**Product**
A small six-axis industrial arm for handling and machine tending, with a separate control cabinet.

**Who needs it and why**
Small machine shops load lathes, presses and test benches by hand. They want an arm that bolts to a machine table and has nothing loose to snag on fixtures.

**Volume and price**
- 300 a year.
- A middle-priced product: cost matters, but not ahead of reach and reliability.

**Performance**
- Payload 5 kg, taken at the tool face and held continuously at full reach.
- Reach 850 mm, from the first axis to the wrist centre.
- Emergency stop: three times the payload's weight at the tool face.
- Travel: base ±150°; shoulder 120° forward and 80° back from upright; elbow 180° in all; forearm roll ±150°; wrist bend ±105°; tool ±320°.
- Speed: base and shoulder 130°/s, elbow 160°/s, forearm roll and wrist bend 200°/s, tool 320°/s.
- Repeatability ±0.1 mm.

**Size and mass**
- Base at most 230 mm wide and 350 mm deep, including its fixed connector.
- Arm at most 42 kg, so that two people can lift it.

**Must fit**
- Machine tables with M10 threads on a 170 mm square.
- Tools to ISO 9409-1-31.5-4-M5.
- A cabinet on 220 V single phase, joined to the arm by one electrical plug.
- At the forearm: two air lines for 4 mm tube at 6 bar, and 24 V with six signals.

**Safety and use**
- No exposed cable or hose between base and forearm outlet.
- With the power off, every axis holds its load.
- If control fails at full speed, the arm itself must catch the three large axes.
- No reference run after a power cut.
- Indoors, with dust, chips and occasional splashes; no washdown.

**Open**
Processes and suppliers are the designer's choice.

## Design

**What full reach asks of the joints**

1. **Link lengths.** J2 stands 55 mm ahead of J1, and the upper arm is 385 mm. The wrist centre lies 392 mm along and 120 mm above J3, so √(392² + 120²) = 410 mm. The reach is 55 + 385 + 410 = 850 mm. The 120 mm lifts the roll axis over the J3 drive.

2. **Holding torque.** With arm and forearm level, I estimate 5.2 kg at 0.20 m from J2, 8.1 at 0.40, 4.5 at 0.67, 2.5 at 0.82 and the payload at 0.88. That gives 135 N m, and a few more at full stretch. J3 carries about 49 N m in that pose and 52 at its worst angle, where the 120 mm offset adds to the lever. The payload alone asks 5 × 9.81 × 0.107 = 5.2 N m of J5, and the wrist's own weight brings that to about 6.

3. **Emergency stop.** Two more payloads' weight adds 86 N m at J2, or 221 N m in all. This is a peak load; the 135 N m is continuous.

**One arm plate or two**

4. A yoke would support the elbow on both sides, but it needs a second plate and a second bearing. It would also stand in front of the shoulder's service opening. I use one plate. The parts beyond it and the payload weigh 20.1 kg and hang about 95 mm to one side of the J2 output, which tilts its bearing by roughly 20.1 × 9.81 × 0.095 = 19 N m.

**Drives with a way through for the cables**

5. **J1 to J3.** A solid motor on the axis blocks the harness. A motor set aside needs a belt, and 7 N m peak on a 19.1 mm pitch circle pulls 733 N, too much for the light belt that suits the wrist. A wider belt and larger pulleys would add bulk beside each joint. I therefore put frameless hollow motors on the backs of hollow reducers. The shaft bore is 29 mm, the cable sleeve in it has a 25 mm bore, and the harness is 21 mm across.

6. **J4 and J5.** J3's hollow motor on the back of the J5 reducer would reach about 140 mm from the forearm's centreline. A 100 W motor beside the axis with a 2:1 belt keeps the cover within 78.5 mm. J4 uses the same motor, pulleys and reducer.

7. **J6.** A 50 W motor with a brake lies in line with its reducer inside the wrist. Without the brake, an off-centre load could turn with the power off. The brake holds 0.3 × 50 = 15 N m at the tool, above the 5.4 N m that the axis is rated for. It is 24 mm long. With the tool face 83 mm from the wrist centre, it would put the motor's back 52.5 mm behind the J5 axis, outside the 47 mm radius of the drum. I therefore make the wrist's nose 24 mm longer. The tool face then stands at 107 mm, and the motor's back stays at 28.5 mm. At 120° the longer nose would pass within 1.5 mm of the forearm, so J5 turns ±115°, which leaves 8 mm.

| Axis | Motor and reducer | Holding need | Rated / peak, N m | Speed |
|---|---|---|---|---|
| J1 | 400 W, cycloidal 121:1 | acceleration only | 120 / 335 | 148°/s |
| J2 | 750 W, cycloidal 121:1 | 135 | 167 / 412 | 148°/s |
| J3 | 400 W, strain wave 100:1 | 52 | 67 / 157 | 180°/s |
| J4, J5 | 100 W, belt 2:1, strain wave 50:1 | 6 | 17 / 43 | 225°/s |
| J6 | 50 W, strain wave 50:1 | load's offset | 5.4 / 16.8 | 360°/s |

   J2 needs the long motor: the 400 W stack gives 1.25 × 121 × 0.8 = 121 N m, below 135. The J3 reducer would also be too small there, at 67 N m. J4 and J5 turn their motors at 3750 rpm at full speed, above the rated 3000 but below the limit of 6000.

**Catching a runaway**

8. On J1 a soft steel pin of 16 mm meets a steel block on the base. It bends to absorb an estimated 54 J and is then replaced. With J1 at −90° it drops out past a scallop in the base.

9. On J2 and J3, cast strikers and lugs meet polyurethane blocks 42 mm long. A sprung stop on J4 keeps the forearm from winding up its cables. J5 and J6 rely on the controller.

**Twist without exposed cables**

10. The harness is tied on each side of a joint, so the length between ties takes the turn. From mid-range, J1 twists 170° in 568 mm, or 300°/m. J2 comes to 270, J3 to 295 and J4 to 340°/m. I specify cable for 360°/m.

11. One 72-pole connector serves the arm, with 67 poles in use. Air enters the side of the connector box. Air and tool signals leave on top of the forearm, so they needn't cross J5. A cell on the battery board is to keep the encoders' turn counts; cell and holder aren't in the model yet.

**Links for 300 arms a year**

12. The upper arm from solid, with its strikers and ear, would start as 520 × 168 × 84 mm of aluminium, about 20 kg, for a link that weighs 5.2 kg complete. Die-casting tools are hard to repay at this volume. I sand-cast the links in A356, ordered in temper T6, with 5 mm walls, draft and 3 mm stock on most machined faces. The shoulder has 15 mm under its J1 screws, because the whole arm tips about them.

**How the pieces are made**
- Links, J4 housing and dished covers: sand-cast, milled, painted. Covers have 4 mm walls.
- Motor housings, end caps and input caps: turned 6061. Rotor shafts: turned C45.
- J1 to J3 cable sleeves and all cable guides: turned acetal.
- Flat plates: laser-cut. Connector box: sawn from rectangular tube.
- Stop block and J4 stop key: milled C45.
- J4 shaft: turned cast iron. Clamp ring and J5 stub: turned C45. Seal ring and tool flange: turned stainless 303. J1 stop pin: turned S235.
- Motor block and reducer pulleys: 6061, milled or turned. Cable bridges: bent steel sheet. Gaskets: cut nitrile sponge.
- Bought: reducers, motors, brakes, encoders, bearings, belts, seals, buffers and connectors. The reducers, long stator, hollow brake and hollow encoder are variants ordered to my sizes.

**Assembly and service**
1. Build the three hollow drives on the bench.
2. Bolt the base to an open stand, lower in the J1 drive and fit the stop block.
3. Add shoulder, J2 drive, upper arm, then the elbow with its J3 drive.
4. Build J4 on its housing and enter it from the front. Add forearm, wrist, J5 and J6.
5. Tighten the J5 stub only after its bearing has centred it.
6. Draw in the harness line by line, then close the gasketed covers and zero the axes at their marks.

Changing the J4 belt means unplugging the forearm's lines and drawing them back, because they run inside the belt.

**Check against the brief**

| Target | Verdict |
|---|---|
| 5 kg held at full reach | Met by torque on J1 to J5; J6 bears the load up to 5.4 / (5 × 9.81) = 0.11 m off its axis; motor heating to be tested |
| 850 mm reach | Met |
| Emergency stop | Drive torques met: about 225 of 412 N m at J2, fully stretched, 102 of 157 at J3, 17 of 43 at J5; bearings and castings to be proof-loaded |
| Travel | Met: ±170°; 135° and 90°; 210° in all; ±170°; ±115°; ±360° |
| Speed | Met, as in the table |
| Repeatability | To be tested |
| Base size | Met: 204 mm wide, 314 mm deep |
| 42 kg | Not shown: estimated at 35 to 38 kg; pieces and cables to be totalled before release, then weighed |
| Table, tool, air and signal interfaces | Met: M10 holes on 170 mm; four M5 on 31.5 mm; two 4 mm unions for 10 bar; 8 poles for 24 V and six signals |
| One electrical plug, cabinet supply | Plug met; cabinet to be tested with the arm |
| No exposed lines | Met as far as the forearm outlet |
| Holding without power | All six axes have brakes. Met on J2, 3.2 × 121 = 387 N m against 139; J3, 320 against 52; J6, 15 against 5.4. J4 and J5 need 6 / 100 = 0.06 N m at the motor; their brakes' torque is still to be specified |
| Catching J1 to J3 | To be tested, once the reducers' shock with the drives at peak torque is worked out |
| No reference run | To be tested, once the cell and its holder are added |
| Dust and splashes | To be tested; the J5 reducer isn't specified as sealed and needs a seal at its output |
| Middle price | Not costed; castings and special units to be quoted at 300 a year |

**Weak spots still open**
- A J3 stop may put 181 to 260 N m through its reducer. That is over the 157 N m repeated peak but under the 284 N m allowed in a rare collision. The 260 assumes rated drive torque; peak torque may take it past 284, so a torque limit, longer and softer buffers or a larger reducer must be settled.
- J4's cables and the J6 motor's leads work close to their twist limit. They need longer runs between ties or a higher-rated cable.
- The J6 leads bend at about four diameters where they leave the stub, tighter than the six they are rated for. A wider bend or a lead rated for four must come first, then a life test.
- The special reducers and motor parts tie the arm to their suppliers. A second source is still to be sought.

design.py (build123d, millimetres) builds the pieces and their assembly, and ends with product, the parts list, where each made piece names the folder of its shop programs. Its other words: bodies: what moves as one, the first standing still; joins: how the copies of a body hold; joints: a tree, each at 0 in the pose drawn; couples: gears, screws, belts and cables; cables: drawn only; order: each copy with the way it comes from, and how far; show: about six seconds of the product at work; stands: false if it is held, hung or bolted down; mounted: what a wall, door or bench holds; in_place: wound, tied or threaded where it sits; carries: the load of its use; yearly: how many are made in a year; spec: the ratings, loads, sizes and flows of such a product; drives: what moves each axis; tools: tool points with their payload. Part 1 of 5:

FILE: design.py
"""A six-axis industrial arm for 5 kg, with cast aluminium links and all drives and cables inside."""

import math
from functools import cache
from typing import NamedTuple

from build123d import *


# ---------------------------------------------------------------- axes
J2_AHEAD, J2_HIGH = 55, 296  # J2 from J1 and from the foot's underside
ARM_LENGTH = 385  # J2 to J3
J4_RISE, FOREARM_LENGTH = 120, 392  # J3 to the wrist centre, across and along the forearm
TOOL_LENGTH = 107  # wrist centre to the tool face, with room for the J6 motor's brake
PAYLOAD = 5  # kg
J2_POSE, J3_POSE, J4_POSE, J5_POSE = 16, 43, -6, 31
J2_RANGE, J3_RANGE = (-90, 135), (-145, 65)  # from upright, and from square

# ---------------------------------------------------------------- shop sizes
WALL, COVER_WALL, STOCK, DRAFT = 5, 4, 3, 1.5  # castings: walls, machining stock and draft
FOAM, GASKET, LAND_D = 1.5, 1, 7  # gaskets as cut and as squeezed; the lands on which covers are screwed down
LEAD_IN = 0.5  # chamfer of bores and spigots
PLAY = 0.03  # taken off a spigot
DOWEL_PLAY, DOWEL_TRAVEL = 0.04, 0.6  # where a dowel slips in: over its diameter, and along a slot
FLOAT = 0.5  # room along the axis for a bearing that backs up a reducer's own; its outer ring slides in an H7 seat
RECESS = 3  # depth of the pilot in which a link takes its reducer's output
PITCH = {3: 0.5, 4: 0.7, 5: 0.8, 6: 1, 8: 1.25, 10: 1, 12: 1}  # M10 and M12 are the fine threads of the fittings
CLEAR = {3: 3.4, 4: 4.5, 5: 5.5, 6: 6.6, 8: 9, 10: 11}
CAP_HEAD = {3: (5.5, 2.5), 4: (7, 3), 5: (8.5, 4), 6: (10, 5), 8: (13, 6), 10: (16, 8)}  # ISO 4762: diameter, key
BUTTON_HEAD = {3: (5.7, 1.65, 2), 4: (7.6, 2.2, 2.5)}  # ISO 7380: diameter, height, key
WASHER = {4: (9, 4.3, 0.8), 8: (16, 8.4, 1.6)}  # ISO 7089
NUT = {4: (7, 3.2), 10: (14, 3), 12: (14, 2)}  # ISO 4032 and two panel nuts: across flats, height
MARK_W, MARK_DEPTH, MARK_IN = 2.4, 2, 3  # zero marks: two notches in line across each joint give the motor's turn, and its encoder the rest


class Reducer(NamedTuple):
    """A closed reducer with its own output bearing. The flange's input side lies on z = 0, the output looks up."""
    flange_d: float
    flange_t: float
    bolt_circle: float
    bolt: int
    bolts: int
    body_d: float
    body_h: float
    spigot_d: float
    depth: float
    out_d: float
    out_h: float
    out_circle: float
    out_bolt: int
    dowel: int
    shaft_d: float
    bore: float


# Reducers. Frames and ratings are of catalogue classes; flanges, bores and motor seats are variants to be ordered to these sizes
MAIN = Reducer(145, 10, 134, 5, 12, 122, 42, 100, 16, 90, 46, 64, 8, 6, 36, 29)  # J1 and J2, cycloidal
ELBOW = Reducer(115, 9, 102, 4, 12, 90, 16, 90, 22, 76, 21, 57, 6, 6, 36, 29)  # J3, strain wave 25
WRIST = Reducer(80, 7, 71, 3, 8, 62, 15, 62, 1, 52, 25.5, 38, 4, 4, 24, 19)  # J4 and J5, strain wave 17: the simple unit, 26.5 long, with no input bearing or seal
TOOL = Reducer(73, 6, 65, 3, 8, 58, 7.5, 56, 32.5, 54, 8.5, 47, 3, 3, 14, 8)  # J6, strain wave 14: the unit of the full length, 41
OUT_BOLTS, INPUT_BOLTS = 6, 6
RUNNING_GAP = 0.3  # between the parts of a bought unit
INPUT_BEARING, INPUT_BEARING_Z = (30, 42, 10), -6  # 3806, double row: it locates the input of J4 or J5 and takes the belt's pull
INPUT_CAP_D, INPUT_CAP_T, INPUT_CAP_CIRCLE, INPUT_NOSE, INPUT_LIP, INPUT_SHOULDER = 64, 6, 54, 46, 39, 33.5  # the cap that holds it
WAVE_HUB, WAVE_HUB_L, WAVE_GAP, WAVE_SCREW, WAVE_SCREW_Z, KEY_HOLE = 18, 9, 1, 5, -25.5, 4.5  # J6's wave generator: two set screws, reached through the spigot

# Hollow motors of J1 to J3; z runs away from the reducer's back
# The long stack, the brake and the encoder are variants of catalogue frames, to be ordered to these sizes
STACK_400W, STACK_750W = 18, 36
STATOR_D, STATOR_BORE, WINDING, ROTOR_D, ROTOR_BORE = 70, 51, 5, 49.8, 40
STACK_START = 16
CAN_D, CAN_FLANGE_D, CAN_FLANGE_T, CAN_CIRCLE, CAN_FLOOR, CAN_TAIL = 76, 89, 5, 82.5, 9, 16  # tail: from the stack to the housing's end
J2_MOTOR_TURN = 150  # with its reducer, by five of the flange's holes: its bridge faces the loop in the shoulder
CAN_RIM = 2  # it pilots the brake, whose spigot pilots the read head, whose bore pilots the end cap
LEAD_HOLE, LEAD_Z, LEAD_DEPTH = 9, 10.5, 12  # a pocket behind the end winding, in which the stator's leads turn outward; past the stack
GROMMET_BORE, GROMMET_L = 5, 3
INPUT_D, INPUT_OUT, INPUT_CIRCLE, INPUT_PILOT, SHAFT_FLANGE_T = 64, 3, 57, 33, 4
MOTOR_BEARING = (35, 47, 7)  # 6807
SHAFT_FLAT = 16.5  # from the axis: it drives the brake disc
BRAKE_D, BRAKE_T, BRAKE_CIRCLE, BRAKE_SPIGOT, BRAKE_SOCKET_Z = 72, 18, 64, 1.5, 12
ENCODER_T, ENCODER_PILOT, ENCODER_BORE, ENCODER_GAP = 9, 54, 37, 0.5
CODE_D, CODE_BORE, CODE_Z, CODE_T, CODE_SCREW = 50, 33, 0.5, 5.5, 6  # the code ring sits on a shoulder of the shaft, held by two set screws
CAP_T, CAP_SPIGOT, CAP_EARTH, CAP_MOUTH, CAP_SEAT = 6, 1.5, (0, 24), 37, 2.8  # seat: of the two screws that are sunk out of the plug's way
SOCKET_W, SOCKET_L, SOCKET_H = 8, 7, 6  # slim, so that their plugs pass the joints' bores beside the other lines
MOTOR_PLUG, MOTOR_PLUG_X, MOTOR_PLUG_SCREWS, PLUG_FOOT = (11, 32, 12), -21.5, [(-9.5, -8), (-9.5, 8)], 2
SLEEVE = (28, 25, 40)  # outside, bore, flange
SLEEVE_IN, SLEEVE_PLAY = 2, 0.25  # the far end runs in the end cap
J4_SLEEVE, J4_SLEEVE_LENGTH = (18, 16, 28), 56
SLEEVE_FLANGE_T = 2

# Acetal guides with a round mouth keep the harness off the hubs' edges and screw heads, and off the end of the J4 sleeve
GUIDE_D, GUIDE_H, GUIDE_T, GUIDE_NECK, GUIDE_SPIGOT, GUIDE_MOUTH = 65, 14.5, 4, 42, 10.5, 14
BUSH_D, BUSH_H, BUSH_SOCKET, BUSH_MOUTH = 28, 5.5, 6, 5
PLASTIC_PRESS = 0.1

# Servo motors of J4 to J6: 40 square, pilot 30, bolt circle 46, shaft 8
SERVO_W, SERVO_D, SERVO_FLANGE_T, SERVO_PILOT, SERVO_PILOT_H, SERVO_CIRCLE = 40, 54, 5, 30, 2.5, 46
SERVO_SHAFT, SERVO_SHAFT_L, SERVO_FLAT = 8, 20, 3.5
SERVO_100W, SERVO_50W, SERVO_BRAKE, SERVO_CAP = 95, 81, 24, 16  # lengths: the short frames, both with a brake
J6_LEADS, J6_GLAND = (-48, -69), (7, 4.5)  # the J6 motor has leads in place of sockets: where they leave it, and their glands

# Belt drives of J4 and J5: HTD 3M, 6 wide, 2 to 1
BELT_PITCH, BELT_W, BELT_BACK, BELT_LAND = 3, 6, 0.8, 0.38
BELT_TOOTH = [(0.35, 1.15), (0.65, 0.94), (0.88, 0.55), (1.0, 0)]  # half a tooth: along the belt, depth
J4_BELT, J4_SPAN, J5_BELT, J5_SPAN = 174, 40.9, 354, 131.7
J4_SERVO_TURN = 90  # its sockets look down, clear of the harness; its plate is turned over for that
PULLEY_TEETH, PULLEY_D, PULLEY_W, GROOVE_W, GROOVE_DEPTH = 40, 37.44, 7.5, 2, 1.25
PULLEY_RECESS, PULLEY_PILOT_H, PULLEY_CIRCLE, PULLEY_WEB = 32, 1.5, 25, 3
PULLEY_Z = -8  # the pulley's near face, on the reducer
PINION_TEETH, PINION_D, PINION_FLANGE_D, PINION_HUB_D, PINION_HUB = 20, 18.34, 23, 18, 6
PLATE_T, PLATE_POST, PLATE_SLOT = 4.76, (-8, 32), 3
MOUNT_H, MOUNT_POCKET, MOUNT_SEAT = 31, 28, 18  # the block that carries the J4 motor's plate and leads its heat into the J4 housing

# Cable bridges
BRIDGE_T, BRIDGE_W, BRIDGE_SPAN, BRIDGE_H, BRIDGE_FOOT, BRIDGE_BEND = 1.21, 14, 32, 30, 58, 1.5
BRIDGE_HOLE = BRAKE_CIRCLE / 2 * math.sin(math.radians(45))
TONGUE_W, TONGUE_L, TONGUE_END, TIE_X = 10, 14, (3, 14), 15.5
BUNDLE_D, BUNDLE_H, BUNDLE_BEND, ARM_BEND, ARM_LOOP = 21, 19.5, 36, 45, 146  # the harness: across, over the bridge's feet, its bends there and elsewhere, its swing in the arm
J2_MOTOR_D, POWER_D, SIGNAL_D, AIR_D, BRAKE_LINE_D, EARTH_D, TRUNK_D = 5.5, 5, 4.5, 4, 3.5, 2.6, 6.5  # its lines
J4_BUNDLE_D, BUNDLE_ASIDE, FIXED_BEND = 14.5, 1.5, 17  # the lines to the forearm; how far off a sleeve's axis a bend starts; the bends of lines that lie still


class Stop(NamedTuple):
    """A cast striker that meets a polyurethane block at each end of a range. skew: how far the block leans from the tangent toward the hub."""
    r: float
    x: float
    wide: float
    long: float
    striker: float
    skew: float = 0


# The stops of J1 to J3 take the stretched arm with its payload and rotors at full speed
# J2, 630 N/mm: 54 J and the arm's weight give 15.5 mm and 9.8 kN; with the drive still at its rated torque, 19 of the 29 mm above the screw's head
# J3, 225 N/mm: 29 J and the arm's weight give 19 mm and 4.3 kN; with the drive still at its rated torque 24 mm, and 260 N m in a gear that bears 284 in a collision
J2_STOP, J3_STOP = Stop(99, 82, 34, 42, 18), Stop(80, 80.5, 22, 42, 14, 18)
J2_STRIKER_AT = 80  # degrees from the rear: it leans back, so that the front lug passes over the stop block
OVERRUN, BUFFER_T, BUFFER_SEAT, BUFFER_SCREW = 1.5, 17, 8, 16  # degrees past the range; the blocks' thickness, and their screws' seat and length
# J1: a soft steel pin holds the peak torque, and takes 54 J by bending 0.3 rad at 6.5 to 8 kN. It is then renewed; its seat sees 110 N/mm2
J1_STOP_R, STOP_PIN, STOP_DEPTH, STOP_OUT, STOP_TIP, BUFFER_D, BUFFER_H = 90, 16, 38, 39, 12, 17, 15
STOP_BOSS, STOP_MOUTH, STOP_SCREW_Z = 30, -87, -70  # under the shoulder
STOP_WEB = [(-65, -J1_STOP_R, 5), (45, -J1_STOP_R, 9)]  # inside, it ties that boss to the wall of J2
BLOCK, BLOCK_BLADE, BLOCK_Y, BLOCK_Z = (56, 22, 14), (10, 36, 30), 89, 154  # the steel block that it meets, on the base: foot and blade
BLOCK_SCREWS, BLOCK_SCREW_SEAT, BLOCK_DOWEL, BLOCK_BLEND, BLADE_ROOT = [(-19, 0), (19, 0)], 6, 10, 8.5, 1.5

# ---------------------------------------------------------------- base
# A list of hubs (u, v, radius) stands for the outline that runs round them.
FOOT, FOOT_T, FOOT_R, FOOT_HOLES, FOOT_SEAT = 204, 12, 14, 170, 10  # four M10 on a square
FOOT_BOLT = 20  # length
FOOT_DOWELS = [(94, -68), (-94, 68)]
BASE_R, BASE_H, BASE_DRAFT, BASE_EDGE = 99.5, 146, 3.5, 7
FRONT_Y, FRONT_FLAT, FRONT_R, FRONT_BLEND = -101, 86, 19, (86, -91, -23)
BASE_HUBS = [(0, 0, BASE_R), (-FRONT_BLEND[0], *FRONT_BLEND[1:]),
             *[(way * FRONT_FLAT / 2, FRONT_Y + FRONT_R, FRONT_R) for way in (-1, 1)], FRONT_BLEND]  # round, with a flat front
FRONT_PAD, FRONT_PAD_Z, FRONT_PAD_Y = (60, 30), 103, -102
RATING_PLATE, RATING_PLATE_Z = (78, 50, 0.76), 44
REAR_W, REAR_Y, REAR_H, REAR_WALL = 136, 103, 85, 10
J1_SEAT, J1_SEAT_T = 143, 12  # the ring that carries the J1 reducer
BASE_RING_D, BASE_PLUG = 157, (45, -72)  # a raised ring round the reducer's flange
BUTTRESS_W, BUTTRESS_Y = 66, 102.5  # under the stop block
SCALLOP, SCALLOP_Z = (-104, 0, 24), 127  # with J1 at -90 the stop pin drops out into it, and a new one goes in
FLOOR_HOLE, FLOOR_STEP, FLOOR_D, FLOOR_RECESS, FLOOR_T, FLOOR_CIRCLE = 150, 158, 175, 5, 1.9, 165
BOX_W, BOX_H, BOX_WALL, BOX_R, BOX_Z, BOX_PILLAR = 127, 63.5, 3.175, 3.5, 45, 75
BOX_SCREWS = (112, 49)
CABLE_HOLE, CABLE_HOLE_X, BUNDLE_X, EARTH_SPOT, LUG_T, LUG_L = 50, 17, 24, (50, -8), 0.8, 14
EARTH_WASHER_T, BOX_EARTH = 0.5, (-40, 30)  # the box lies between two gaskets, so it has an earth stud in its floor
PANEL, PANEL_T = (133, 72), 4.76
PLUG_CUT, PLUG_SCREWS, PLUG_FLANGE, PLUG_H = (86, 35), (103, 32), (113, 43, 5), 29  # rectangular connector, size 16B
BOX_AIR, BOX_AIR_Z = [(-10, 0), (10, 0)], 47  # in the box's far side, clear of the connector's levers
UNION_HOLE, SOCKET_HOLE, FITTING_THREAD = 10.2, 12.2, 9
BOARD, BOARD_T, BOARD_X, BOARD_PILLAR = (48, 54), 1.6, -27, 8
BOARD_SCREWS = [(x, y) for x in (-20, -2) for y in (-23.5, 23.5)]  # the first earths the encoders' screens
BOARD_R, BOARD_HOLE, CELL_X, CELL_HOLES = 2, 3.2, 13, 16.95  # the last two place the cell holder
HEADER_X, HEADER_PITCH, TRUNK_X, HEADER_H = -15, 5.8, -1.5, 8  # six encoder headers, and that of the trunk to the connector; height with the plug
HEADER_ROWS = [(2.5 - k) * HEADER_PITCH for k in range(6)]  # of J1 to J6, in this order
# The connector plate draws off its box, to be wired or for a change of the cell, so every line to it has slack
LOOP_IN, LOOP_FAR, LOOP_OUT, LOOP_TOP, LOOP_FOOT, LOOP_BEND = (BUNDLE_X, 67), (-54, 57), (0, 71), 100, 24.5, 24  # the harness's loop behind the J1 motor
TRUNK_LOOP, TRUNK_BEND = [(-52, way * 32, 40.5) for way in (1, -1)], 20  # the trunk's, round the harness in the box
FOLD_ACROSS, FOLD_ALONG, EARTH_BEND = (-38, -57), (9, 65), 9  # the earth leads' folds beside it

# ---------------------------------------------------------------- shoulder: origin on J1, level with J2
DRUM_R, DRUM_END, SHOULDER_END, SHOULDER_TAPER = 80, 89, -100, 2.6
SHOULDER_FULL, SHOULDER_BACK = 54, 71  # the widest section, and the wall from which the drum stands out
SHOULDER_HUBS = [(-J2_AHEAD, 0, DRUM_R), (-48, -86, 22), (42, -86, 22), (44, 0, 30), (34, 36, 37)]
SHOULDER_RIM, SHOULDER_RIM_T = 12, 10  # ledge for the cover
SHOULDER_BOSS_D, SHOULDER_FLOOR_T, SHOULDER_PAD_R = 122, 15, 44
SHOULDER_SOLE = -95  # the floor is twice as thick as the walls, for the arm's overturning moment
ARM_SEAT = 95  # the outputs of J2 and J3
J2_SEAT, J2_SEAT_T = ARM_SEAT - MAIN.out_h, 10
LID_Z, LID_D, LID_T, LID_HOLE, LID_STEP, LID_CIRCLE = 76, 107, 3.04, 82, 90, 96
HARNESS_HOLE = 30
GAUGE_SPOT = (44, -9)  # a plugged hole
CHIN_PAD, CHIN_PAD_AT, CHIN_PAD_Z = (14, 10), (45, -88), -83  # a small pad under the drum
J2_MARK = 146
J2_LUG, J2_LUG_ROOT = [(52, 3, 3), (113, 3, 3), (62, 31, 3), (36, 16, 3)], 60  # along the striker and back from the lug's face; where it starts

# ---------------------------------------------------------------- upper arm: origin on J2, z toward J3
ARM_IN, ARM_PARTING, ARM_OUT, ARM_EDGE = 92, 97, 156, 4.5
ARM_HUBS = [(0, 0, 71), (203, 100, -150), (0, ARM_LENGTH, 56), (-203, 100, -150)]
ARM_SWELLS = (75, 60)  # radii of the two hubs where they meet shoulder and elbow
ARM_PAD = 106  # screw seats inside
ARM_SCREW_Z, ARM_TOP_SCREW = (-8, 75, 133, 204, 285, 357), 426
ARM_STOCK = 2  # on the hubs' faces, which run close to the reducers
ARM_RIBS, ARM_RIB_TOP, ARM_BRIDGES, ARM_BRIDGE_SEAT = (88, 110, 165, 240), 111, (165, 240), 112  # the first two back the J2 striker
ARM_EARTH, ARM_EARTH_BOSS_R, ARM_BRIDGE_BOSS_R = (24, 295), 7.5, 5  # the bridges' bosses are slim enough to freeze with their ribs
ARM_FIXTURE = (40, 134, 0, 203)  # rectangle of four plugged holes in the inner face, by which the casting is bolted to its fixture
EAR_R, EAR_ROOT, EAR_OUT, EAR_BLEND = 12, (-25, 38), 110, 8  # the ear that carries the J3 striker

# ---------------------------------------------------------------- elbow: origin on J3, the forearm toward -y
ELBOW_HALF, ELBOW_EDGE, ELBOW_TOP, NOSE_H = 70, 22, 180, 120
ELBOW_HUBS = [(-145, ELBOW_TOP - 28, 28), (-145, ELBOW_TOP - NOSE_H + 28, 28), (-88, ELBOW_TOP - NOSE_H - 15, -15), (0, 0, 72), (36, 10, 70),
              (226, ELBOW_TOP - 28, 28)]
ELBOW_BOSS_R, ELBOW_BOSS_END, ELBOW_BLEND = 66.5, 89, 4
COLLAR_R, COLLAR_END, COLLAR_BLEND, COLLAR_ARC = 78, 82, 6, (6, 74)
J3_LUG = [(52, 3, 3), (88, 3, 3), (82, 11, 6), (44, 18, 8)]  # at each end of the collar, for a buffer: along the striker and back from the seat
J3_SEAT = ARM_SEAT - ELBOW.out_h
PAD, PAD_Y, PAD_Z, PAD_HOLES = (78, 17), (-22, -68), 186, 62  # two pads for the user's valves
HATCH_CENTRE, HATCH_TILT, HATCH, HATCH_SCREWS = (124, 113), 59, (139, 155), (112, 124)  # the opening under the lid
NOSE_Y, NOSE_T, NOSE_SCREWS, NOSE_DOWEL = -114, 12, (108, 88), (40, 52)  # the J4 housing on the elbow
ELBOW_FIXTURE = 60  # circle of three plugged holes in the far wall, by which the casting is bolted to its fixture
NECK_D, NECK_END, CLAMP_T, CLAMP_CIRCLE, CLAMP_BOLTS = 96, 44, 8, 88, 8  # neck's end: from the nose's back
J4_BEARING, J4_SEAL, J4_SHOULDER = (50, 80, 10), (56, 70, 8), 57  # 16010, free to float both ways
CLAMP_PILOT = 2  # the clamp ring's spigot
# The J4 stop keeps the forearm from winding up its cables: a pin in the steel clamp ring runs in a groove of the forearm, and meets a key that lies
# between two polyurethane blocks. 1.7 J, with the drive still at its rated torque, give 7 mm and 1.35 kN: 42 N m in the gear, 93 N/mm2 in the pin
J4_STOP_R, J4_STOP_PIN, J4_STOP_L = 40.5, 8, 14
J4_GROOVE_W, J4_GROOVE_DEPTH, KEY_POCKET_DEPTH, KEY_POCKET_HALF = 9.525, 5.5, 14, 44  # the last in degrees each way
KEY_R, KEY_W, KEY_FOOT, KEY_H, KEY_TOOTH, KEY_HALF, KEY_BUFFER_L = 38.5, 9, 8, 14.6, 4.5, 17, 20
J4_GAP = 1

# ---------------------------------------------------------------- forearm and wrist: origin at the wrist centre
FORK_R, FORK_GAP, FORK_ROOT, FOREARM_HALF, FOREARM_BACK, FOREARM_H = 51, 82, 75, 49, 198, 116
FOREARM_HUBS = [(0, 0, FORK_R), (FOREARM_BACK - 22, 22 - FOREARM_H / 2, 22), (FOREARM_BACK - 22, FOREARM_H / 2 - 22, 22)]
FOREARM_END = FOREARM_LENGTH + NOSE_Y - NECK_END - CLAMP_T - J4_GAP
FOREARM_END_T, ROOT_HOLE = 12, 47
FOREARM_SCREW_Y, FOREARM_CORNER_SCREW, FOREARM_TIP_SCREW = (10, 55, 145), 50, -45
CHEEK_CORNER = [(-40, 43.5, 6), (-43, 5, 6), (0, 43.5, 6)]  # the near cheek ends in a square corner on top
MOTOR_WINDOW = (54, 46)  # for the J5 motor
CLIP, CLIP_BORE, CLIP_T = (66, 31), 9, 1.2  # for the J6 motor's leads, under the far cover
LEAD_LOOP, LEAD_BEND = [(-71.5, 29, -2), (-66, 183, -45), (-62, 183, 43)], 29.5  # their loop runs to that cover's far end, to spread J5's turn
BUNDLE_CLIP, BUNDLE_CLIP_BORE, CLIP_PILLAR, CLIP_SEAT = (180, -13.2), 15, 30, 39  # it takes J4's twist off the plugs
WRIST_PLUG, WRIST_PLUGS, WRIST_PLUG_SCREWS = (8, 24, 7), [(71, -10), (71, -22)], [(-8, 0)]  # where the J6 motor's leads meet the harness
OUTLET, OUTLET_T, OUTLET_Y, OUTLET_Z, OUTLET_SCREWS, OUTLET_PITCH = (76, 72), 3.04, 144, 59, (64, 60), 21
OUTLET_HOLE, OUTLET_STEP = 60, 68
WRIST_R, WRIST_HALF, WRIST_WALL = 47, 39.5, 5
J5_OUTPUT = FOREARM_HALF + WRIST.flange_t - WRIST.out_h
STUB_BEARING, STUB_FLANGE_D, STUB_FLANGE_T, STUB_CIRCLE, STUB_BORE, STUB_MOUTH = (60, 78, 10), 66, 6, 51.5, 44, 46  # 6812
STUB_FLOAT = 0.4  # each way across the axis: the stub has no pilot in the wrist, its bearing centres it before its screws are tightened
STUB_WEB, STUB_WEB_T, STUB_HOLE, LEAD_PITCH = 13.5, 2, 25, 14  # for the grommet that grips the J6 motor's leads
CIRCLIP_GROOVE, CIRCLIP_T, CIRCLIP_SLOT, CIRCLIP_EDGE = 57, 2, 2.15, 3.85  # DIN 471 for 60
TOOL_PLATE, TOOL_BOSS = 4, 9.5  # the tool flange: 6.5 of its rim stand clear of the screws' heads
J6_SEAT = TOOL_LENGTH - TOOL_BOSS - TOOL_PLATE - TOOL.out_h
ISO_RIM, ISO_RECESS, ISO_RECESS_H, ISO_CIRCLE, ISO_PIN = 40, 20, 4, 31.5, 5  # ISO 9409-1-31.5-4-M5
TOOL_PILOT, TOOL_PILOT_H = 20, 2


# ================================================================ sketches, bodies and holes
UP = (Align.CENTER, Align.CENTER, Align.MIN)
DOWN = (Align.CENTER, Align.CENTER, Align.MAX)
CENTRE = [(0, 0)]


def polar(r, angle):
    return r * math.cos(math.radians(angle)), r * math.sin(math.radians(angle))


def ring(d, count, start=None):
    """Places on a bolt circle; they straddle the x axis unless a start angle is given."""
    return [polar(d / 2, (180 / count if start is None else start) + k * 360 / count) for k in range(count)]


def corners(w, h, u=0, v=0):
    return [(u + a * w / 2, v + b * h / 2) for a, b in ((1, 1), (-1, 1), (-1, -1), (1, -1))]


def rounded(w, h, r, u=0, v=0):
    """The hubs of a rectangle with round corners."""
    return [(*at, r) for at in corners(w - 2 * r, h - 2 * r, u, v)]


def band(hubs, inset=0):
    """The lines and arcs of a band that is laid anticlockwise round hubs (u, v, radius); a negative radius is a hollow."""
    hubs, runs = [(Vector(u, v), r - inset) for u, v, r in hubs], []
    for (c, r), (d, s) in zip(hubs, hubs[1:] + hubs[:1]):
        turn = math.atan2((d - c).Y, (d - c).X) - math.acos((r - s) / (d - c).length)
        out = Vector(math.cos(turn), math.sin(turn))
        runs.append((c + out * r, d + out * s))
    return [edge for (a, b), (c, _) in zip(runs, runs[1:] + runs[:1]) for edge in (Edge.make_line(a, b), Edge.make_tangent_arc(b, b - a, c))]


def outline(hubs, inset=0):
    return Face(Wire(band(hubs, inset)) if len(hubs) > 1 else Wire.make_circle(hubs[0][2] - inset, Plane(Vector(hubs[0][:2]))))


def on_rim(hubs, inset, start, angle):
    """Where a ray from start meets the outline."""
    ray = Edge.make_line(start, Vector(start) + Vector(polar(500, angle)))
    at = outline(hubs, inset).outer_wire().closest_points(ray)[0]
    return round(at.X, 1), round(at.Y, 1)


def lean(depth, draft=DRAFT):
    return abs(depth) * math.tan(math.radians(draft))


def slab(hubs, plane, start, end, draft=DRAFT, edge=0, inset=0):
    """A drafted body from one offset of the plane to another, with the far edge rounded."""
    with BuildPart() as body:
        loft([plane.offset(start) * outline(hubs, inset), plane.offset(end) * outline(hubs, inset + lean(end - start, draft))], ruled=True)
        if edge:
            fillet(body.faces().sort_by(Axis(plane.origin, plane.z_dir))[-1 if end > start else 0].edges(), edge)
    return body.part


def parted(hubs, plane, half, edge=0, inset=0, draft=DRAFT):
    """A body that is drafted both ways from its parting plane."""
    with BuildPart() as body:
        for way in (1, -1):
            add(slab(hubs, plane, 0, way * half, draft, edge, inset))
    return body.part


def turned(profile, plane=Plane.XY):
    """A body of revolution about the plane's z, from (diameter, z) points."""
    with BuildPart() as body:
        with BuildSketch(Plane(plane.origin, plane.x_dir, -plane.y_dir)):
            with BuildLine():
                Polyline([(d / 2, z) for d, z in profile], close=True)
            make_face()
        revolve(axis=Axis(plane.origin, plane.z_dir))
    return body.part


class Side(NamedTuple):
    """A face of a piece. It looks along the plane's z (way 1) or against it (way -1)."""
    plane: Plane
    way: int

    def at(self, spots=CENTRE, lift=0):
        return [self.plane.location * Location((u, v, self.way * lift), (0 if self.way > 0 else 180, 0, 0)) for u, v in spots]

    def out(self, by):
        return Side(self.plane.offset(self.way * by), self.way)


def top(z, x=0, y=0):
    return Side(Plane((x, y, z), (1, 0, 0), (0, 0, 1)), 1)


def bottom(z, x=0, y=0):
    return Side(top(z, x, y).plane, -1)


def right(x, y=0, z=0):
    return Side(Plane((x, y, z), (0, 1, 0), (1, 0, 0)), 1)


def left(x, y=0, z=0):
    return Side(right(x, y, z).plane, -1)


def front(y, x=0, z=0):
    return Side(Plane((x, y, z), (1, 0, 0), (0, -1, 0)), 1)


def rear(y, x=0, z=0):
    return Side(front(y, x, z).plane, -1)


class Holes(NamedTuple):
    """Like holes in one side. kind: drill, tap, ream, flat (spot face), mill, or bore (H7, with a lead-in). cored: the hole that is there before."""
    side: Side
    spots: list
    kind: str
    d: float
    depth: float
    cored: float = 0

    @property
    def pilot(self):
        """Diameter and depth of the drill that goes first."""
        if self.kind == "tap":
            return round(self.d - PITCH[self.d] + 0.01, 1), self.depth + 2 * PITCH[self.d]
        return (self.d - (0.2 if self.d < 13 else 0.5), self.depth + 1) if self.kind == "ream" else (self.d, self.depth)

    def cutter(self):
        d, deep = self.pilot
        mouth = [(self.d + 2 * LEAD_IN, 0), (self.d, -LEAD_IN)] if self.kind == "bore" else [(self.d, 0)]
        step = [(d, -self.depth), (d, -deep)] if deep > self.depth else []
        point = lean(d / 2, 20) if self.kind in ("drill", "tap", "ream") else 0
        return turned([(0, 0), *mouth, (self.d, -self.depth), *step, (0, -deep - point)])


class Mark(NamedTuple):
    """A zero mark: a notch in a side, along a ray from its origin, that runs out through the rim."""
    side: Side
    angle: float
    rim: float

    @property
    def spots(self):
        return [polar(self.rim + way * MARK_IN, self.angle) for way in (1, -1)]

    def cutter(self):
        return slab([(*at, MARK_W / 2) for at in self.spots], self.side.plane, 0, -self.side.way * MARK_DEPTH, 0)


class DowelSlot(NamedTuple):
    """For a dowel that only clocks a piece: close at its flanks, and free along the ray from the side's origin."""
    side: Side
    spot: tuple
    dowel: float
    depth: float

    @property
    def spots(self):
        return [tuple(Vector(self.spot) + Vector(self.spot).normalized() * way * DOWEL_TRAVEL / 2)[:2] for way in (1, -1)]

    @property
    def width(self):
        return self.dowel + DOWEL_PLAY

    def cutter(self):
        with BuildPart() as slot:
            with BuildSketch(self.side.plane):
                SlotCenterPoint(self.spot, self.spots[0], self.width)
            extrude(amount=-self.side.way * self.depth)
        return slot.part


def dowel_slot(side, spot, dowel):
    """Drilled, then milled to size."""
    return [Holes(side, [spot], "drill", dowel - 0.2, dowel + 1.5), DowelSlot(side, spot, dowel, dowel + 0.5)]


def machine(cuts):
    """In the open part: faces each Side flat, and cuts each set of Holes, each Mark and each DowelSlot."""
    for cut in cuts:
        if isinstance(cut, Side):
            split(bisect_by=cut.plane, keep=Keep.BOTTOM if cut.way > 0 else Keep.TOP)
        elif isinstance(cut, (Mark, DowelSlot)):
            add(cut.cutter(), mode=Mode.SUBTRACT)
        else:
            cutter = cut.cutter()
            add([place * cutter for place in cut.side.at(cut.spots)], mode=Mode.SUBTRACT)


def lug_planes(stop, angles, y=0):
    """For both ends of a striker's swing: a plane across the axis whose x lies along the lug's face, and the way to the lug's back."""
    planes = []
    for angle, way in zip(angles, (-1, 1)):
        swing, block = [Plane((0, y, 0), (0, *polar(1, angle + way * turn)), (1, 0, 0)) for turn in (OVERRUN, OVERRUN + stop.skew)]
        touch = swing.from_local_coords((stop.r, way * stop.striker / 2))
        planes.append((Plane(touch - block.x_dir * stop.r + block.y_dir * way * stop.long, block.x_dir, block.z_dir), way))
    return planes


def lug(hubs, plane, way, start, end):
    return slab([(u, way * v, r) for u, v, r in hubs[::way]], plane, start, end + STOCK, inset=-lean(end - start))


def striker(stop, plane):
    """It stands on the upper arm's inner face, along the plane's x; its sides are square to the blocks."""
    tip, reach, half = stop.x - BUFFER_T / 2, stop.wide / 2 - 3, stop.striker / 2 - 3 / math.cos(math.radians(stop.skew))
    hubs = [(stop.r + u * reach, v * (half + u * lean(reach, stop.skew)), 3) for u, v in corners(2, 2)]
    return slab(hubs, plane, ARM_IN + 1, tip, inset=-lean(ARM_IN + 1 - tip))


def buffer_seat(stop, plane, v, way):
    """A side at v in the plane that looks along its y (way 1) or against it."""
    return Side(Plane(plane.from_local_coords((stop.r, v, stop.x)), plane.x_dir, plane.y_dir), way)


def sector(r, wide, start, end):
    """A piece of a ring, between two angles."""
    with BuildSketch() as piece:
        Circle(r + wide / 2)
        Circle(r - wide / 2, mode=Mode.SUBTRACT)
        Polygon((0, 0), polar(2 * r, start), polar(2 * r, end), align=None, mode=Mode.INTERSECT)
    return piece.sketch


def flange_spots(unit):
    return ring(unit.bolt_circle, unit.bolts)


def out_spots(unit):
    return ring(unit.out_circle, OUT_BOLTS)


def dowel_spot(unit):
    return [(unit.out_circle / 2, 0)]


def takes_output(side, unit, thick, recess=RECESS, cored=0):
    """A link's side of a joint: the pilot, and the holes for screws and dowel."""
    seat = side.out(-recess)
    return [Holes(side, CENTRE, "bore", unit.out_d, recess, cored), Holes(seat, out_spots(unit), "drill", CLEAR[unit.out_bolt], thick + STOCK + 1),
            Holes(seat, dowel_spot(unit), "ream", unit.dowel, unit.dowel + 0.5)]


# ================================================================ covers and gaskets
class Cover(NamedTuple):
    """A cast dish with its rim on z = 0 and its screws sunk in notches. Lands under the screws pass through the gasket and set its squeeze."""
    hubs: list
    inset: float
    height: float
    draft: float
    edge: float
    screws: list
    seat: float
    spot: float = 8  # diameter of the screws' seats
    relief: float = 0  # diameter that is milled free for a reducer's flange


COVER_BOSS_R, NOTCH_D, SPOT_FACE, SCREW_INSET = 8.5, 9.5, 1.5, 5.5
SHOULDER_INSET = lean(SHOULDER_FULL - SHOULDER_END, SHOULDER_TAPER)
SHOULDER_SCREWS = [on_rim(SHOULDER_HUBS, SHOULDER_INSET + SHOULDER_RIM / 2, (-J2_AHEAD, 0), a) for a in (0, 40, 125, 190, 265, 320)]
ARM_INSET = lean(ARM_OUT - ARM_PARTING)
ARM_SCREWS = [*[on_rim(ARM_HUBS, ARM_INSET + SCREW_INSET, (0, z), a) for z in ARM_SCREW_Z for a in (0, 180)],
              on_rim(ARM_HUBS, ARM_INSET + SCREW_INSET, (0, 0), 270), (0, ARM_TOP_SCREW)]
FOREARM_INSET = lean(FOREARM_HALF)
FOREARM_SCREWS = [*[on_rim(FOREARM_HUBS, FOREARM_INSET + SCREW_INSET, (y, 0), a) for y in FOREARM_SCREW_Y for a in (90, 270)],
                  *[on_rim(FOREARM_HUBS, FOREARM_INSET + SCREW_INSET, hub[:2], a) for hub, a in zip(FOREARM_HUBS[1:], (-FOREARM_CORNER_SCREW, FOREARM_CORNER_SCREW))],
                  (FOREARM_TIP_SCREW, 0)]

SHOULDER_COVER = Cover([(u, -v, r) for u, v, r in SHOULDER_HUBS[::-1]], SHOULDER_INSET, 23, 5, 11, [(u, -v) for u, v in SHOULDER_SCREWS], 7)
ARM_COVER = Cover(ARM_HUBS, ARM_INSET, 8, 3, 5, ARM_SCREWS, 4)
ELBOW_LID = Cover(rounded(*HATCH, 27), 0, 26, 18, 20, corners(*HATCH_SCREWS), 7)
FOREARM_COVER = Cover(FOREARM_HUBS, FOREARM_INSET, 28.5, 12, 15, FOREARM_SCREWS, 8, NOTCH_D, WRIST.flange_d + 1)


def notch(c, at, r):
    """The hubs of a notch or boss that runs from a screw out through the wall."""
    out = outline(c.hubs, -8).outer_wire().closest_points(Vertex(*at, 0))[0]
    return [(*at, r), (out.X, out.Y, r)]


def cover_skin(c):
    with BuildPart() as skin:
        add(slab(c.hubs, Plane.XY, -STOCK, c.height, c.draft, c.edge, c.inset - lean(STOCK, c.draft)))
        for at in c.screws:
            hubs = notch(c, at, NOTCH_D / 2 + 0.1)
            add(slab(hubs[:1] if at == (0, ARM_TOP_SCREW) else hubs, Plane.XY, c.seat + SPOT_FACE, c.height + 1, -2), mode=Mode.SUBTRACT)
    return skin.part


def cover_room(c):
    with BuildPart() as room:
        add(slab(c.hubs, Plane.XY, -STOCK, c.height - COVER_WALL, c.draft, c.edge - COVER_WALL,
                 c.inset - lean(STOCK, c.draft) + COVER_WALL / math.cos(math.radians(c.draft))))
        add([slab(notch(c, at, COVER_BOSS_R + lean(c.height, 2)), Plane.XY, c.height, -STOCK - 1, 2) for at in c.screws], mode=Mode.SUBTRACT)
    return room.part


def cover_cuts(c):
    relief = [Holes(bottom(-GASKET), CENTRE, "mill", c.relief, WRIST.flange_t + 0.5, c.relief - 16)] if c.relief else []
    return [bottom(-GASKET), *relief, Holes(top(c.seat + SPOT_FACE), c.screws, "flat", c.spot, SPOT_FACE),
            Holes(top(c.seat), c.screws, "drill", CLEAR[4], c.seat + GASKET + 0.1)]


def make_cover(c):
    with BuildPart() as cover:
        add(cover_skin(c))
        add(cover_room(c), mode=Mode.SUBTRACT)
        machine([bottom(0)])
        with Locations(c.screws):
            Cylinder(LAND_D / 2, STOCK, align=DOWN)
        machine(cover_cuts(c))
    return cover.part


def make_shoulder_cover():
    return make_cover(SHOULDER_COVER)


def make_arm_cover():
    return make_cover(ARM_COVER)


def make_elbow_lid():
    return make_cover(ELBOW_LID)


def make_forearm_cover():
    return make_cover(FOREARM_COVER)


def make_gasket(hubs, inset, width, screws, relief=0):
    with BuildPart() as gasket:
        with BuildSketch():
            add(outline(hubs, inset))
            add(outline(hubs, inset + width), mode=Mode.SUBTRACT)
            if screws:
                with Locations(screws):
                    Circle(COVER_BOSS_R)
                    Circle(LAND_D / 2, mode=Mode.SUBTRACT)
                add(outline(hubs, inset), mode=Mode.INTERSECT)
            if relief:
                Circle(relief / 2, mode=Mode.SUBTRACT)
        extrude(amount=FOAM)
    return gasket.part


def make_shoulder_gasket():
    return make_gasket(SHOULDER_COVER.hubs, SHOULDER_INSET, SHOULDER_RIM, SHOULDER_COVER.screws)


def make_arm_gasket():
    return make_gasket(ARM_HUBS, ARM_INSET, 9, ARM_SCREWS)


def make_elbow_gasket():
    return make_gasket(ELBOW_LID.hubs, 0, 8, ELBOW_LID.screws)


def make_forearm_gasket():
    return make_gasket(FOREARM_HUBS, FOREARM_INSET, WALL, FOREARM_SCREWS, FOREARM_COVER.relief)


def make_ring_gasket(step, hole):
    """It lies in a step round the hole, inside the screws of a flat plate."""
    return make_gasket([(0, 0, step / 2)], 0.25, (step - hole) / 2 - 0.25, [])


def make_lid_gasket():
    return make_ring_gasket(LID_STEP, LID_HOLE)


def make_bottom_gasket():
    return make_ring_gasket(FLOOR_STEP, FLOOR_HOLE)


def make_outlet_gasket():
    return make_ring_gasket(OUTLET_STEP, OUTLET_HOLE)


def make_box_gasket():
    return make_gasket(rounded(BOX_W, BOX_H, BOX_R), -1.5, BOX_WALL + 1.5, [])


# ================================================================ base
REAR_FACE, BLOCK_SIDE = rear(REAR_Y, 0, BOX_Z), top(BLOCK_Z, 0, BLOCK_Y)
FOOT_SPOTS, FLOOR_SPOTS, BOX_SPOTS = corners(FOOT_HOLES, FOOT_HOLES), ring(FLOOR_CIRCLE, 4), corners(*BOX_SCREWS)
BOARD_SPOTS = [(BOARD_X - u, v) for u, v in BOARD_SCREWS]
BASE_CUTS = [
    bottom(0),
    Holes(bottom(0), CENTRE, "mill", FLOOR_D + 1, FLOOR_RECESS, FLOOR_HOLE - 4),
    Holes(bottom(FLOOR_RECESS), CENTRE, "mill", FLOOR_STEP, GASKET, FLOOR_HOLE - 4),
    Holes(bottom(FLOOR_RECESS), FLOOR_SPOTS, "tap", 4, FOOT_T - FLOOR_RECESS + 2),
    Holes(bottom(0), FOOT_SPOTS, "drill", CLEAR[10], FOOT_T + 1),
    Holes(bottom(0), FOOT_DOWELS, "ream", 6, FOOT_T + 1),
    top(BLOCK_Z),
    Holes(top(BLOCK_Z), CENTRE, "mill", MAIN.flange_d + 2, BLOCK_Z - J1_SEAT, MAIN.spigot_d - 8),
    Holes(top(J1_SEAT), CENTRE, "bore", MAIN.spigot_d, J1_SEAT_T + 1, MAIN.spigot_d - 8),
    Holes(top(J1_SEAT), flange_spots(MAIN), "tap", MAIN.bolt, J1_SEAT_T + 2),
    Holes(BLOCK_SIDE, BLOCK_SCREWS, "tap", 8, 16),
    Holes(BLOCK_SIDE, CENTRE, "ream", BLOCK_DOWEL, BLOCK_DOWEL + 0.5),
    Holes(top(BASE_H), [BASE_PLUG], "tap", 6, 8),
    Holes(top(FOOT_T + 1), FOOT_SPOTS, "flat", 20, FOOT_T + 1 - FOOT_SEAT),
    REAR_FACE,
    Holes(REAR_FACE, [(CABLE_HOLE_X, 0)], "mill", CABLE_HOLE, REAR_WALL + 4),
    Holes(REAR_FACE, [*BOX_SPOTS, EARTH_SPOT], "tap", 4, REAR_WALL + 3.5),
    Holes(REAR_FACE, BOARD_SPOTS, "tap", 3, 7),
    Holes(front(FRONT_PAD_Y, 0, FRONT_PAD_Z), CENTRE, "tap", 8, 16),  # plugged
]


def base_pad():
    return slab(rounded(*FRONT_PAD, 5, 0, FRONT_PAD_Z), Plane.XZ, -FRONT_PAD_Y - 10, -FRONT_PAD_Y, 8, 2)


def base_skin():
    with BuildPart() as skin:
        add(slab(rounded(FOOT, FOOT, FOOT_R), Plane.XY, -STOCK, FOOT_T, 2, 2))
        add(slab(BASE_HUBS, Plane.XY, 0, BASE_H, BASE_DRAFT, BASE_EDGE))
        add(slab(rounded(REAR_W, 60, 7, 0, REAR_Y + STOCK + 1 - 30), Plane.XY, -STOCK, REAR_H, edge=3))
        add(slab([(0, 0, BASE_RING_D / 2)], Plane.XY, BASE_H - 1, BLOCK_Z + STOCK))
        add(slab(rounded(BUTTRESS_W, 50, 7, 0, BUTTRESS_Y - 25), Plane.XY, REAR_H - 10, BLOCK_Z + STOCK))
        add(base_pad())
        add(slab([SCALLOP], Plane.XY, SCALLOP_Z, BLOCK_Z + STOCK + 1, -DRAFT), mode=Mode.SUBTRACT)
    return skin.part


def base_room():
    # The hollow with its two openings
    ceiling = J1_SEAT - J1_SEAT_T
    with BuildPart() as room:
        add(slab(BASE_HUBS, Plane.XY, FOOT_T, ceiling, BASE_DRAFT, 4, WALL + lean(FOOT_T, BASE_DRAFT)))
        add(slab(rounded(REAR_W - 2 * WALL - 2, 60, 5, 0, REAR_Y - REAR_WALL - 29), Plane.XY, FOOT_T, REAR_H - WALL, edge=3))
        add(slab(rounded(BUTTRESS_W - 2 * WALL, 50, 5, 0, BUTTRESS_Y - WALL - 25), Plane.XY, REAR_H - 10, ceiling, edge=3))
        add(slab([SCALLOP], Plane.XY, ceiling + 1, SCALLOP_Z - WALL, edge=3, inset=-WALL), mode=Mode.SUBTRACT)
        add(slab([(0, 0, FLOOR_HOLE / 2)], Plane.XY, FOOT_T + 1, -STOCK - 20, 2))
        add(slab([(0, 0, MAIN.spigot_d / 2 - STOCK)], Plane.XY, ceiling - 1, BLOCK_Z + 20, 2))
    return room.part


def make_base():
    with BuildPart() as base:
        add(base_skin())
        add(base_room(), mode=Mode.SUBTRACT)
        machine(BASE_CUTS)
    return base.part


BLADE_Y = (BLOCK[1] - BLOCK_BLADE[1]) / 2  # the blade reaches in over the reducer's flange, and bears J1's zero mark
BLOCK_CUTS = [
    top(BLOCK_BLADE[2]),
    Holes(top(BLOCK[2]), BLOCK_SCREWS, "flat", CAP_HEAD[8][0] + 1, BLOCK[2] - BLOCK_SCREW_SEAT),
    Holes(top(BLOCK_SCREW_SEAT), BLOCK_SCREWS, "drill", CLEAR[8], BLOCK_SCREW_SEAT + 0.5),
    Mark(top(BLOCK_BLADE[2]), 270, BLOCK_BLADE[1] / 2 - BLADE_Y),
    bottom(0),
    Holes(bottom(0), CENTRE, "ream", BLOCK_DOWEL, BLOCK_DOWEL + 0.5),
]


def blade_section():
    with BuildSketch() as section:
        with Locations((0, BLADE_Y)):
            Rectangle(*BLOCK_BLADE[:2])
    return section.sketch


def block_section():
    with BuildSketch() as section:
        RectangleRounded(*BLOCK[:2], 2)
        add(blade_section())
        fillet([v for v in section.vertices() if math.dist((abs(v.X), v.Y), (BLOCK_BLADE[0] / 2, -BLOCK[1] / 2)) < 0.01], BLOCK_BLEND)
    return section.sketch


def make_stop_block():
    with BuildPart() as block:
        with BuildSketch(Plane.XZ) as front_view:
            Rectangle(BLOCK[0] + 2, BLOCK[2], align=(Align.CENTER, Align.MIN))
            Rectangle(BLOCK_BLADE[0], BLOCK_BLADE[2] + 1, align=(Align.CENTER, Align.MIN))
            fillet([v for v in front_view.vertices() if math.dist((abs(v.X), v.Y), (BLOCK_BLADE[0] / 2, BLOCK[2])) < 0.01], BLADE_ROOT)
        extrude(amount=BLOCK_BLADE[1], both=True)
        extrude(block_section(), BLOCK_BLADE[2] + 1, mode=Mode.INTERSECT)
        machine(BLOCK_CUTS)
    return block.part


# ================================================================ shoulder
SHOULDER_FOOT = J1_SEAT + MAIN.out_h - RECESS - J2_HIGH
SHOULDER_FLOOR = SHOULDER_FOOT + RECESS + SHOULDER_FLOOR_T
LID_SPOTS = ring(LID_CIRCLE, 4)
J2_SIDE = right(J2_SEAT, -J2_AHEAD)
GAUGE_SIDE = front(-J2_AHEAD - DRUM_R, *GAUGE_SPOT)
STOP_SIDE, STOP_SCREW_SIDE = bottom(STOP_MOUTH, 0, -J1_STOP_R), front(-J1_STOP_R - STOP_BOSS / 2 - 1, 0, STOP_SCREW_Z)
J2_LUGS = lug_planes(J2_STOP, [J2_STRIKER_AT + end for end in J2_RANGE], -J2_AHEAD)

SHOULDER_CUTS = [
    Holes(bottom(SHOULDER_FOOT - STOCK), CENTRE, "mill", SHOULDER_BOSS_D + 4, STOCK),
    *takes_output(bottom(SHOULDER_FOOT), MAIN, SHOULDER_FLOOR_T),
    Holes(bottom(SHOULDER_FOOT + RECESS), CENTRE, "bore", HARNESS_HOLE, SHOULDER_FLOOR_T + STOCK),
    Mark(bottom(SHOULDER_FOOT), 90, SHOULDER_BOSS_D / 2 - 1),
    Holes(STOP_SIDE.out(STOCK), CENTRE, "mill", STOP_BOSS + 2, STOCK),
    Holes(STOP_SIDE, CENTRE, "ream", STOP_PIN, STOP_DEPTH),
    Holes(top(LID_Z + STOCK), CENTRE, "mill", LID_D + 4, STOCK, LID_HOLE - 2),
    Holes(top(LID_Z), CENTRE, "mill", LID_STEP, GASKET, LID_HOLE - 2),
    Holes(top(LID_Z), LID_SPOTS, "tap", 4, 8.5),
    Holes(top(SHOULDER_FLOOR + STOCK), out_spots(MAIN), "flat", WASHER[8][0] + 1, STOCK),
    Holes(top(SHOULDER_FLOOR + STOCK), CENTRE, "flat", GUIDE_NECK + 2, STOCK),
    right(DRUM_END),
    Mark(right(DRUM_END, -J2_AHEAD), J2_MARK, DRUM_R),
    Holes(right(DRUM_END, -J2_AHEAD), CENTRE, "mill", MAIN.flange_d + 2, DRUM_END - J2_SEAT, MAIN.spigot_d - 8),
    Holes(J2_SIDE, CENTRE, "bore", MAIN.spigot_d, J2_SEAT_T + 1, MAIN.spigot_d - 8),
    Holes(J2_SIDE, flange_spots(MAIN), "tap", MAIN.bolt, J2_SEAT_T + 2),
    left(SHOULDER_END),
    Holes(left(SHOULDER_END), SHOULDER_SCREWS, "tap", 4, 9.5),
    Holes(GAUGE_SIDE, CENTRE, "tap", 6, 9),
    Holes(STOP_SCREW_SIDE, CENTRE, "tap", 6, (STOP_BOSS - STOP_PIN) / 2 + 3),
]


def stop_boss():
    return slab([(0, -J1_STOP_R, STOP_BOSS / 2)], Plane.XY, STOP_MOUTH + STOP_DEPTH + 8, STOP_MOUTH - STOCK, inset=-lean(STOP_DEPTH + 8))


def shoulder_skin():
    with BuildPart() as skin:
        add(slab(SHOULDER_HUBS, Plane.YZ, SHOULDER_FULL, SHOULDER_END - STOCK, SHOULDER_TAPER))
        add(slab(SHOULDER_HUBS, Plane.YZ, SHOULDER_FULL, SHOULDER_BACK, 3, 15))
        add(slab([(-J2_AHEAD, 0, DRUM_R - 0.4)], Plane.YZ, SHOULDER_FULL, DRUM_END + STOCK, 1))
        add(slab([(0, 0, SHOULDER_BOSS_D / 2)], Plane.XY, SHOULDER_FLOOR + 12, SHOULDER_FOOT - STOCK))
        add(slab([(0, 0, LID_D / 2 + 1)], Plane.XY, LID_Z - 14, LID_Z + STOCK))
        add(stop_boss())
        add(slab(rounded(*CHIN_PAD, 3, *CHIN_PAD_AT), Plane.XY, CHIN_PAD_Z + 17, CHIN_PAD_Z, 3, 2))
        add([lug(J2_LUG, plane, way, J2_LUG_ROOT, DRUM_END) for plane, way in J2_LUGS])
    return skin.part


def shoulder_room():
    # The hollow with its three openings
    ledge = SHOULDER_END + SHOULDER_RIM_T
    with BuildPart() as room:
        add(slab(SHOULDER_HUBS, Plane.YZ, SHOULDER_FULL, ledge, SHOULDER_TAPER, 3, WALL))
        add(slab(SHOULDER_HUBS, Plane.YZ, SHOULDER_FULL, SHOULDER_BACK - WALL, 3, 15 - WALL, WALL))
        add(slab([(-J2_AHEAD, 0, DRUM_R - 1)], Plane.YZ, J2_SEAT - J2_SEAT_T, SHOULDER_BACK, 0), mode=Mode.SUBTRACT)  # wall that carries the J2 reducer
        split(bisect_by=Plane.XY.offset(SHOULDER_SOLE))
        add(turned([(0, SHOULDER_SOLE - 1), (2 * SHOULDER_PAD_R + 24, SHOULDER_SOLE - 1), (2 * SHOULDER_PAD_R, SHOULDER_FLOOR + 1.5), (0, SHOULDER_FLOOR + 1.5)]),
            mode=Mode.SUBTRACT)
        add(stop_boss(), mode=Mode.SUBTRACT)
        add(slab(STOP_WEB, Plane.XY, STOP_MOUTH, STOP_MOUTH + STOP_DEPTH + 7), mode=Mode.SUBTRACT)
        add(slab([(0, 0, LID_D / 2 + 2)], Plane.XY, LID_Z + STOCK, LID_Z - 12, 5), mode=Mode.SUBTRACT)
        add(slab([(0, 0, LID_HOLE / 2)], Plane.XY, LID_Z - 14, LID_Z + 22, inset=-0.4))
        add(slab(SHOULDER_HUBS, Plane.YZ, ledge + 1, SHOULDER_END - 28, 0, inset=SHOULDER_INSET + SHOULDER_RIM))
        add(slab([(-J2_AHEAD, 0, MAIN.spigot_d / 2 - STOCK)], Plane.YZ, J2_SEAT - J2_SEAT_T - 1, J2_SEAT + STOCK + 1, 0))
        add(slab([(-J2_AHEAD, 0, MAIN.flange_d / 2 - 1.5)], Plane.YZ, J2_SEAT + STOCK, DRUM_END + 28, 0))
    return room.part


def make_shoulder():
    with BuildPart() as shoulder:
        add(shoulder_skin())
        add(shoulder_room(), mode=Mode.SUBTRACT)
        machine(SHOULDER_CUTS)
    return shoulder.part


# ================================================================ upper arm
ARM_HUB_T = ARM_PAD - ARM_SEAT
ARM_BRIDGE_SPOTS = [(way * BRIDGE_HOLE, z) for z in ARM_BRIDGES for way in (1, -1)]
J2_STRIKER, J3_STRIKER = Plane((0, 0, 0), (0, *polar(1, J2_STRIKER_AT)), (1, 0, 0)), Plane((0, 0, ARM_LENGTH), (0, -1, 0), (1, 0, 0))
J2_BUFFER_SEATS = [buffer_seat(J2_STOP, J2_STRIKER, way * J2_STOP.striker / 2, way) for way in (1, -1)]
EAR, J3_MARK, ARM_AXES = (-J3_STOP.r, ARM_LENGTH), 135, [(0, 0), (0, ARM_LENGTH)]
ARM_PLUGS = Holes(left(ARM_IN), corners(*ARM_FIXTURE), "tap", 6, WALL + 2)
ARM_CUTS = [
    right(ARM_OUT),
    Holes(right(ARM_OUT), ARM_SCREWS, "tap", 4, 9),
    Holes(right(ARM_PAD + STOCK), out_spots(MAIN), "flat", WASHER[8][0] + 1, STOCK),
    Holes(right(ARM_PAD + STOCK, 0, ARM_LENGTH), out_spots(ELBOW), "flat", 12, STOCK),
    Holes(right(ARM_BRIDGE_SEAT + STOCK), [*ARM_BRIDGE_SPOTS, ARM_EARTH], "flat", 20, STOCK),
    Holes(right(ARM_BRIDGE_SEAT), ARM_BRIDGE_SPOTS, "tap", 3, 8),
    Holes(right(ARM_BRIDGE_SEAT), [ARM_EARTH], "tap", 4, 10),
    Holes(right(EAR_OUT), [EAR], "tap", 5, 10),  # plugged
    *[Holes(left(ARM_IN - ARM_STOCK, 0, z), CENTRE, "mill", 2 * swell + 4, ARM_STOCK) for (_, z, _), swell in zip(ARM_HUBS[::2], ARM_SWELLS)],
    *[Mark(left(ARM_IN, 0, z), angle, swell - 1) for (_, z, _), swell, angle in zip(ARM_HUBS[::2], ARM_SWELLS, (J2_MARK, J3_MARK))],
    *takes_output(left(ARM_IN), MAIN, ARM_HUB_T),
    *takes_output(left(ARM_IN, 0, ARM_LENGTH), ELBOW, ARM_HUB_T),
    Holes(right(ARM_PAD + STOCK), ARM_AXES, "mill", GUIDE_NECK + 2, STOCK),
    Holes(right(ARM_PAD), ARM_AXES, "bore", HARNESS_HOLE, ARM_HUB_T + 1),
    Holes(J2_BUFFER_SEATS[0].out(0.5), CENTRE, "tap", 5, J2_STOP.striker + 2.5),
    ARM_PLUGS,
]


def arm_skin():
    ear = [(*EAR, EAR_R), (EAR_ROOT[0], ARM_LENGTH, EAR_ROOT[1])]
    with BuildPart() as skin:
        add(slab(ARM_HUBS, Plane.YZ, ARM_PARTING, ARM_OUT + STOCK))
        add(slab(ear, Plane.YZ, ARM_PARTING, EAR_OUT, 3, 4, -1))
        fillet(skin.edges(Select.NEW).filter_by_position(Axis.X, ARM_PARTING + 1, EAR_OUT + 1), EAR_BLEND)
        add(slab(ARM_HUBS, Plane.YZ, ARM_PARTING, ARM_IN, edge=ARM_EDGE))
        for (_, z, r), swell in zip(ARM_HUBS[::2], ARM_SWELLS):  # skirts over the reducers
            add(turned([(0, ARM_IN - ARM_STOCK), (2 * swell - 4, ARM_IN - ARM_STOCK), (2 * swell - 0.5, ARM_IN + 1.5), (2 * swell, ARM_PARTING),
                        (2 * r - 4, ARM_PARTING + 26), (0, ARM_PARTING + 26)], right(0, 0, z).plane))
        add(slab(ear, Plane.YZ, ARM_PARTING, ARM_IN, 3, 0, -1))
        add([striker(J2_STOP, J2_STRIKER), striker(J3_STOP._replace(wide=J3_STOP.wide - 3), J3_STRIKER)])
    return skin.part


def arm_room():
    # The trough, less its pads, ribs and screw bosses
    floor = ARM_IN + WALL
    with BuildPart() as room:
        add(slab(ARM_HUBS, Plane.YZ, ARM_OUT + STOCK, floor, 1.1, 4, ARM_INSET + 4))
        for hub in ((0, 0, MAIN.out_d / 2 + 4), (0, ARM_LENGTH, ELBOW.out_d / 2 + 3)):
            add(slab([hub], Plane.YZ, floor - 1, ARM_PAD + 1.5, 5), mode=Mode.SUBTRACT)
        for spots, r in ((ARM_BRIDGE_SPOTS, ARM_BRIDGE_BOSS_R), ([ARM_EARTH], ARM_EARTH_BOSS_R)):
            add([slab([(*at, r)], Plane.YZ, floor - 1, ARM_BRIDGE_SEAT + 1.5, 3) for at in spots], mode=Mode.SUBTRACT)
        for z in ARM_RIBS:
            add(slab(rounded(130, 5.5, 2, 0, z), Plane.YZ, floor - 1, ARM_RIB_TOP, 2), mode=Mode.SUBTRACT)
        add([slab([(*at, 6.5)], Plane.YZ, floor - 1, ARM_OUT + STOCK + 1, 1.1) for at in ARM_SCREWS[:-1]], mode=Mode.SUBTRACT)
        add(slab([(0, ARM_TOP_SCREW, 6.5), (0, ARM_TOP_SCREW + 10, 6.5)], Plane.YZ, floor - 1, ARM_OUT + STOCK + 1, 1.1), mode=Mode.SUBTRACT)
    return room.part


def make_upper_arm():
    with BuildPart() as arm:
        add(arm_skin())
        add(arm_room(), mode=Mode.SUBTRACT)
        machine(ARM_CUTS)
    return arm.part


# ================================================================ elbow housing
HATCH_SIDE = Side(Plane((0, *HATCH_CENTRE), (1, 0, 0), (0, *polar(1, 90 - HATCH_TILT))), 1)
NOSE_SIDE, J3_SIDE = front(NOSE_Y, 0, J4_RISE), right(J3_SEAT)
NOSE_SPOTS, NOSE_DOWELS = corners(*NOSE_SCREWS), [NOSE_DOWEL, (-NOSE_DOWEL[0], -NOSE_DOWEL[1])]
J3_LUGS = lug_planes(J3_STOP, [180 - end for end in J3_RANGE[::-1]])
J3_BUFFER_SEATS = [buffer_seat(J3_STOP, plane, 0, -way) for plane, way in J3_LUGS]
ELBOW_PLUGS = Holes(left(-ELBOW_HALF), ring(ELBOW_FIXTURE, 3), "tap", 6, WALL + 2)
